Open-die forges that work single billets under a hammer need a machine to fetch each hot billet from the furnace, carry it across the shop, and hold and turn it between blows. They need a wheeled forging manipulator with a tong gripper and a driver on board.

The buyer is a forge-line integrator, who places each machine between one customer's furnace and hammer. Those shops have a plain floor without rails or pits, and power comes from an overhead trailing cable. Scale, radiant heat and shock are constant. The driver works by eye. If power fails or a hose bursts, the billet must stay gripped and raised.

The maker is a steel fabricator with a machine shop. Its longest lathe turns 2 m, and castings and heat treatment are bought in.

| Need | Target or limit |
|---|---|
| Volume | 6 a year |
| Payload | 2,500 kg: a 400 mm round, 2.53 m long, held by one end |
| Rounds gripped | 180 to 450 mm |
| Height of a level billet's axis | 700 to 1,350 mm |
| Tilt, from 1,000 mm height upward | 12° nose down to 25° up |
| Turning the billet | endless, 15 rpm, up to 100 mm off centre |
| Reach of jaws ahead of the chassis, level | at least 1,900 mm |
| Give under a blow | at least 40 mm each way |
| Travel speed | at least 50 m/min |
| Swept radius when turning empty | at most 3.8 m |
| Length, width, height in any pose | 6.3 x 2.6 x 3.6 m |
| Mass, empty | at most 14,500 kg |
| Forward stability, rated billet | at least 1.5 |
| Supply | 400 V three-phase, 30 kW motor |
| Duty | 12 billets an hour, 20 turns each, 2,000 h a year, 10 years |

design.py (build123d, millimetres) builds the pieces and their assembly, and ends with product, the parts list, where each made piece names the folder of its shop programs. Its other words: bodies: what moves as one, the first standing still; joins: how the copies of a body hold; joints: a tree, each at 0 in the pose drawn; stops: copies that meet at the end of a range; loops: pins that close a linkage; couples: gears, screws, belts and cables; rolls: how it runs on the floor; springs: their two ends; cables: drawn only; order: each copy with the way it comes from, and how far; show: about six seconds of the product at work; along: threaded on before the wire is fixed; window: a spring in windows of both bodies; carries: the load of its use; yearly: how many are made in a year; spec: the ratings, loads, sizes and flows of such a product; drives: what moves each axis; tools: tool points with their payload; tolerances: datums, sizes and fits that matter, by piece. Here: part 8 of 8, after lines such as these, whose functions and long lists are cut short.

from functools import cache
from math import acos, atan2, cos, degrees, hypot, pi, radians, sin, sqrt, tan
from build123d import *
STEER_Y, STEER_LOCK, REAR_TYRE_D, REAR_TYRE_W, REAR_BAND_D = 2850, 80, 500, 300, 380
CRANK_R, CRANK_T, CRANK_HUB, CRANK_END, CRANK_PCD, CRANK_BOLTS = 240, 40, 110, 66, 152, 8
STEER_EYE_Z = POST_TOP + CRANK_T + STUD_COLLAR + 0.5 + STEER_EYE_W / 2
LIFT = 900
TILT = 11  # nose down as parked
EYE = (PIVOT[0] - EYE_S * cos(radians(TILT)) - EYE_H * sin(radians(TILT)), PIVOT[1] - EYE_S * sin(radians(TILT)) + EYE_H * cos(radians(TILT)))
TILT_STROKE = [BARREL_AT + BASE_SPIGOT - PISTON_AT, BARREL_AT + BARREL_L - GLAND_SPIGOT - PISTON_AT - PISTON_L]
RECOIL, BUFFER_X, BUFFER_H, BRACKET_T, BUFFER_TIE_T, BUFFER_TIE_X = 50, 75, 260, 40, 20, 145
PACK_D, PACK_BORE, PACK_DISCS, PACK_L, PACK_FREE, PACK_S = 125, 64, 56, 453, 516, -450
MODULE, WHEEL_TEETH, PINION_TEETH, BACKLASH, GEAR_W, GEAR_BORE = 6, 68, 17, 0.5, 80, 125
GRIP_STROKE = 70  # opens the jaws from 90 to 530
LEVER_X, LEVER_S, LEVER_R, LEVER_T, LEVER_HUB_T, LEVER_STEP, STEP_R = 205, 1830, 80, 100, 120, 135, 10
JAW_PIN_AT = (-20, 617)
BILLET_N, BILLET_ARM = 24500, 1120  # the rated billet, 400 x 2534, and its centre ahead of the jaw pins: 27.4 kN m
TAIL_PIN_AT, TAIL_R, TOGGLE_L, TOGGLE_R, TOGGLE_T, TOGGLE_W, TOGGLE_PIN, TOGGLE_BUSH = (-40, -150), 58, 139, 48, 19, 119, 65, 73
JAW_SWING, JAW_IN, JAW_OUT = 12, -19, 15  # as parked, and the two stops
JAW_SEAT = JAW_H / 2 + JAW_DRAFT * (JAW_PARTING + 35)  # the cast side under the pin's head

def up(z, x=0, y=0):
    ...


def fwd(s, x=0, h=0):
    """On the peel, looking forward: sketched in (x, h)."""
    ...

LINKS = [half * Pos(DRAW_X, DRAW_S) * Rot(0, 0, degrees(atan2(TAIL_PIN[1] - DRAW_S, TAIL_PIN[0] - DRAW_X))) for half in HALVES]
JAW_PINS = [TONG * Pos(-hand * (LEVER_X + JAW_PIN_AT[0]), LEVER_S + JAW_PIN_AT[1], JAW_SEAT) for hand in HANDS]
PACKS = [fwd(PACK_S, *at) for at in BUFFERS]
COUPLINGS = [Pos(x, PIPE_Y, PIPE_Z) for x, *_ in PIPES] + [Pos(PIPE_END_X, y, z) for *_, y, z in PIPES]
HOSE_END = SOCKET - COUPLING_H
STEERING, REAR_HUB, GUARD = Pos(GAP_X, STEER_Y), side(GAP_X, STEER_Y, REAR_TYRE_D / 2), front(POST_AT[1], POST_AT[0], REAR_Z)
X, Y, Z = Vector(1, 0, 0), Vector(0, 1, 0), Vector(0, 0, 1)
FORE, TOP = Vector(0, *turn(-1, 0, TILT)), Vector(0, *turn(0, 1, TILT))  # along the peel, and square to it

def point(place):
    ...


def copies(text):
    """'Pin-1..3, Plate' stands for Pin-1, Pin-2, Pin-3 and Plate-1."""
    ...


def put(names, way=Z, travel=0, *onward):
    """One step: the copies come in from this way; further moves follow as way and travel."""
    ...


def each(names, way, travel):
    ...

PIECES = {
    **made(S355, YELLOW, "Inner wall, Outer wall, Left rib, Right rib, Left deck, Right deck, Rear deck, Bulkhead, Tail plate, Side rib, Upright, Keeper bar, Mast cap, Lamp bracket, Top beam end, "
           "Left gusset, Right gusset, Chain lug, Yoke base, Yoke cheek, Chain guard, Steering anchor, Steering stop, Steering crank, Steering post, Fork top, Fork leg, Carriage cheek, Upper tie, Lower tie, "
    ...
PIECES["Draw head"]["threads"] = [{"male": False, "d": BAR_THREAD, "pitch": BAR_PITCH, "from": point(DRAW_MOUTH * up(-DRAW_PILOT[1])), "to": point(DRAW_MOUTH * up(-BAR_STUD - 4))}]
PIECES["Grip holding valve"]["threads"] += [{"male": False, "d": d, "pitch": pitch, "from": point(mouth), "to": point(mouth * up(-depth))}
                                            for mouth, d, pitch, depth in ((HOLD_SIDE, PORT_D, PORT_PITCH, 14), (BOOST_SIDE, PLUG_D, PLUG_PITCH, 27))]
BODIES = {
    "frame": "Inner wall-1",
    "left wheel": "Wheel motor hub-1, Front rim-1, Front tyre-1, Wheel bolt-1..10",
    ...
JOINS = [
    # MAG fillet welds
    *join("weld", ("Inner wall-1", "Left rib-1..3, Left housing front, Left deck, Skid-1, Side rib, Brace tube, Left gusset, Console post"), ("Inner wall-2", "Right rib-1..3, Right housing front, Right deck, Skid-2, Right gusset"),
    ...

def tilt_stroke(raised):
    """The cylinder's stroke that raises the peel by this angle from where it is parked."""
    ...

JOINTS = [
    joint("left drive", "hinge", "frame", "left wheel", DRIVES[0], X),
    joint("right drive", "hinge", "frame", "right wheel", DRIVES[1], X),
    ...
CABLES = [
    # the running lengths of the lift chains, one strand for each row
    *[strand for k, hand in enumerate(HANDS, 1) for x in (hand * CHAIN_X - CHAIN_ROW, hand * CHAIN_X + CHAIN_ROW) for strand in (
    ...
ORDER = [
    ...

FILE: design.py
    put("Desk box screw-1..2", Y, 20), put("Desk terminal box", -Y, 30, -Z, 190, -X, 60, -Y, 600), put("Desk box nut-1..2", -Y, 90, -Z, 190, -X, 60, -Y, 600),
    put("Seat", Z, 100), put("Seat bolt-1..4", -Z, 30), put("Pedal-1..2", Z, 10, Y, 150), *each("Joystick-1..2", Z, 100), *each("Pedal screw-1..4, Joystick screw-1..4", Z, 25),
]

product = {
    "name": "Wheeled forging manipulator with tong gripper, 2.5 t",
    "yearly": 6,
    "pieces": PIECES,
    "bodies": {name: copies(text) for name, text in BODIES.items()},
    "joins": JOINS,
    "joints": JOINTS,
    "stops": [{"joint": "lift", "at": 0, "between": ["Carriage cheek-1", "Rest pad-1"]}, {"joint": "lift", "at": LIFT, "between": ["Lift cylinder rod-1", "Lift cylinder barrel-1"]},
              *[{"joint": "tilt stroke", "at": at, "between": ["Piston-1", end]} for at, end in zip(TILT_STROKE, ("Cylinder base-1", "Gland-1"))],
              {"joint": "grip", "at": 0, "between": ["Grip piston-1", "Grip cap-1"]}, {"joint": "grip", "at": GRIP_STROKE, "between": ["Grip piston-1", "Grip cylinder barrel-1"]},
              {"joint": "steer", "at": -STEER_LOCK, "between": ["Steering crank-1", "Steering stop-1"]}, {"joint": "steer", "at": STEER_LOCK, "between": ["Steering crank-1", "Steering stop-2"]},
              {"joint": "recoil", "at": RECOIL, "between": ["Buffer rod-1", "Buffer bracket-1"]}, {"joint": "recoil", "at": -RECOIL, "between": ["Key block-1", "Recoil stop-1"]},
              *[{"joint": f"jaw {k}", "at": at - JAW_SWING, "between": [f"Jaw-{k}", f"Tong lever-{k}"]} for k in (1, 2) for at in (JAW_IN, JAW_OUT)]],
    "loops": [{"between": ["steering rod", "fork"], "at": point(STEERING * Pos(0, CRANK_R, STEER_EYE_Z)), "axis": point(Z)},
              {"between": ["tilt rod", "cradle"], "at": point((0, *EYE)), "axis": point(X)},
              *[{"between": [f"link {k + 1}", f"lever {k + 1}"], "at": point(p * Pos(TOGGLE_L, 0)), "axis": point(TOP)} for k, p in enumerate(LINKS)]],
    "couples": [{"follows": "pinion", "drive": "rotation", "ratio": -WHEEL_TEETH / PINION_TEETH, "between": ["Pinion-1", "Gear wheel-1"]},
                *[{"follows": f"ram {k}", "drive": "lift", "ratio": 0.5, "cable": True} for k in (1, 2)]],  # the rams drive the carriage through the chains
    "springs": [{"copy": f"Buffer spring-{k}", "from": ["peel", point(p)], "to": ["cradle", point(p * up(PACK_L))], "window": True} for k, p in enumerate(PACKS, 1)],
    "rolls": {"along": [0, -1, 0], "wheels": [["left drive", "Front tyre-1"], ["right drive", "Front tyre-2"], ["rear wheel", "Rear tyre-1"]]},
    # Rated at 140 bar, peak at 160. The wheel motors have spring brakes; lift, tilt and grip are held without power by seated holding valves, which stand as their brakes
    "drives": [
        *[{"joint": name, "by": [f"Wheel motor case-{k}", f"Wheel motor hub-{k}"], "rated": 2500, "peak": 2850, "speed": 200, "brake": True} for k, name in ((1, "left drive"), (2, "right drive"))],
        {"joint": "steer", "by": ["Steering cylinder barrel-1", "Steering cylinder rod-1"], "rated": 2800, "peak": 2800, "speed": 20, "brake": False},  # at 125 bar and full lock, where it is least
        {"joint": "lift", "by": ["Lift cylinder barrel-1", "Lift cylinder rod-1"], "rated": 105000, "peak": 120000, "speed": 120, "brake": True},  # both cylinders together
        {"joint": "tilt stroke", "by": ["Tilt cylinder barrel-1", "Piston-1"], "rated": 300000, "peak": 345000, "speed": 35, "brake": True},
        {"joint": "rotation", "by": ["Rotation motor case-1", "Rotation motor shaft-1"], "rated": 3800, "peak": 4400, "speed": 120, "brake": False},
        {"joint": "grip", "by": ["Grip cylinder barrel-1", "Grip piston-1"], "rated": 880000, "peak": 920000, "speed": 25, "brake": True}],  # at 210 and 220 bar behind the intensifier
    "tools": [{"on": "Tong nose-1", "at": point(fwd(LEVER_S + JAW_PIN_AT[1])), "payload_kg": 2500}],  # midway between the jaws, which carry it
    "carries": [{"on": ["Jaw-1", "Jaw-2"], "newtons": BILLET_N}],
    "tolerances": {"together": [["Steering post", "Steering crank"], ["Steering post", "Fork top"]]},
    "cables": CABLES,
    "order": ORDER,
    "show": [{"move": {"lift": 450, "tilt stroke": tilt_stroke(TILT), "grip": GRIP_STROKE}, "seconds": 1.5}, {"move": {"roll": 500}, "seconds": 1}, {"move": {"grip": 20}, "seconds": 0.7},
             {"move": {"lift": 800, "tilt stroke": tilt_stroke(20), "rotation": 180}, "seconds": 1.5}, {"move": {"roll": 0, "steer": 30, "rotation": 360, "tilt stroke": tilt_stroke(TILT)}, "seconds": 1.3}],
    "spec": {"grams": 13_000_000, "volts": 400, "watts": 30000,
             "loads": [{"in": "Tilt cylinder barrel-1", "bar": 160}, {"in": "Grip cylinder barrel-1", "bar": 220},
                       *[{"on": jaw, "newtons": BILLET_N / 2, "way": point(-Z), "at": point(pin * Pos(0, BILLET_ARM, -JAW_SEAT))} for jaw, pin in zip(copies("Jaw-1..2"), JAW_PINS)]],
             "flows": [{"of": "oil", "bar": 140, "in": point(COUPLINGS[k + 6] * up(HOSE_END + 3)), "out": point(COUPLINGS[k] * up(HOSE_END + 3)), "bore": 10} for k in (0, 1)]},
}
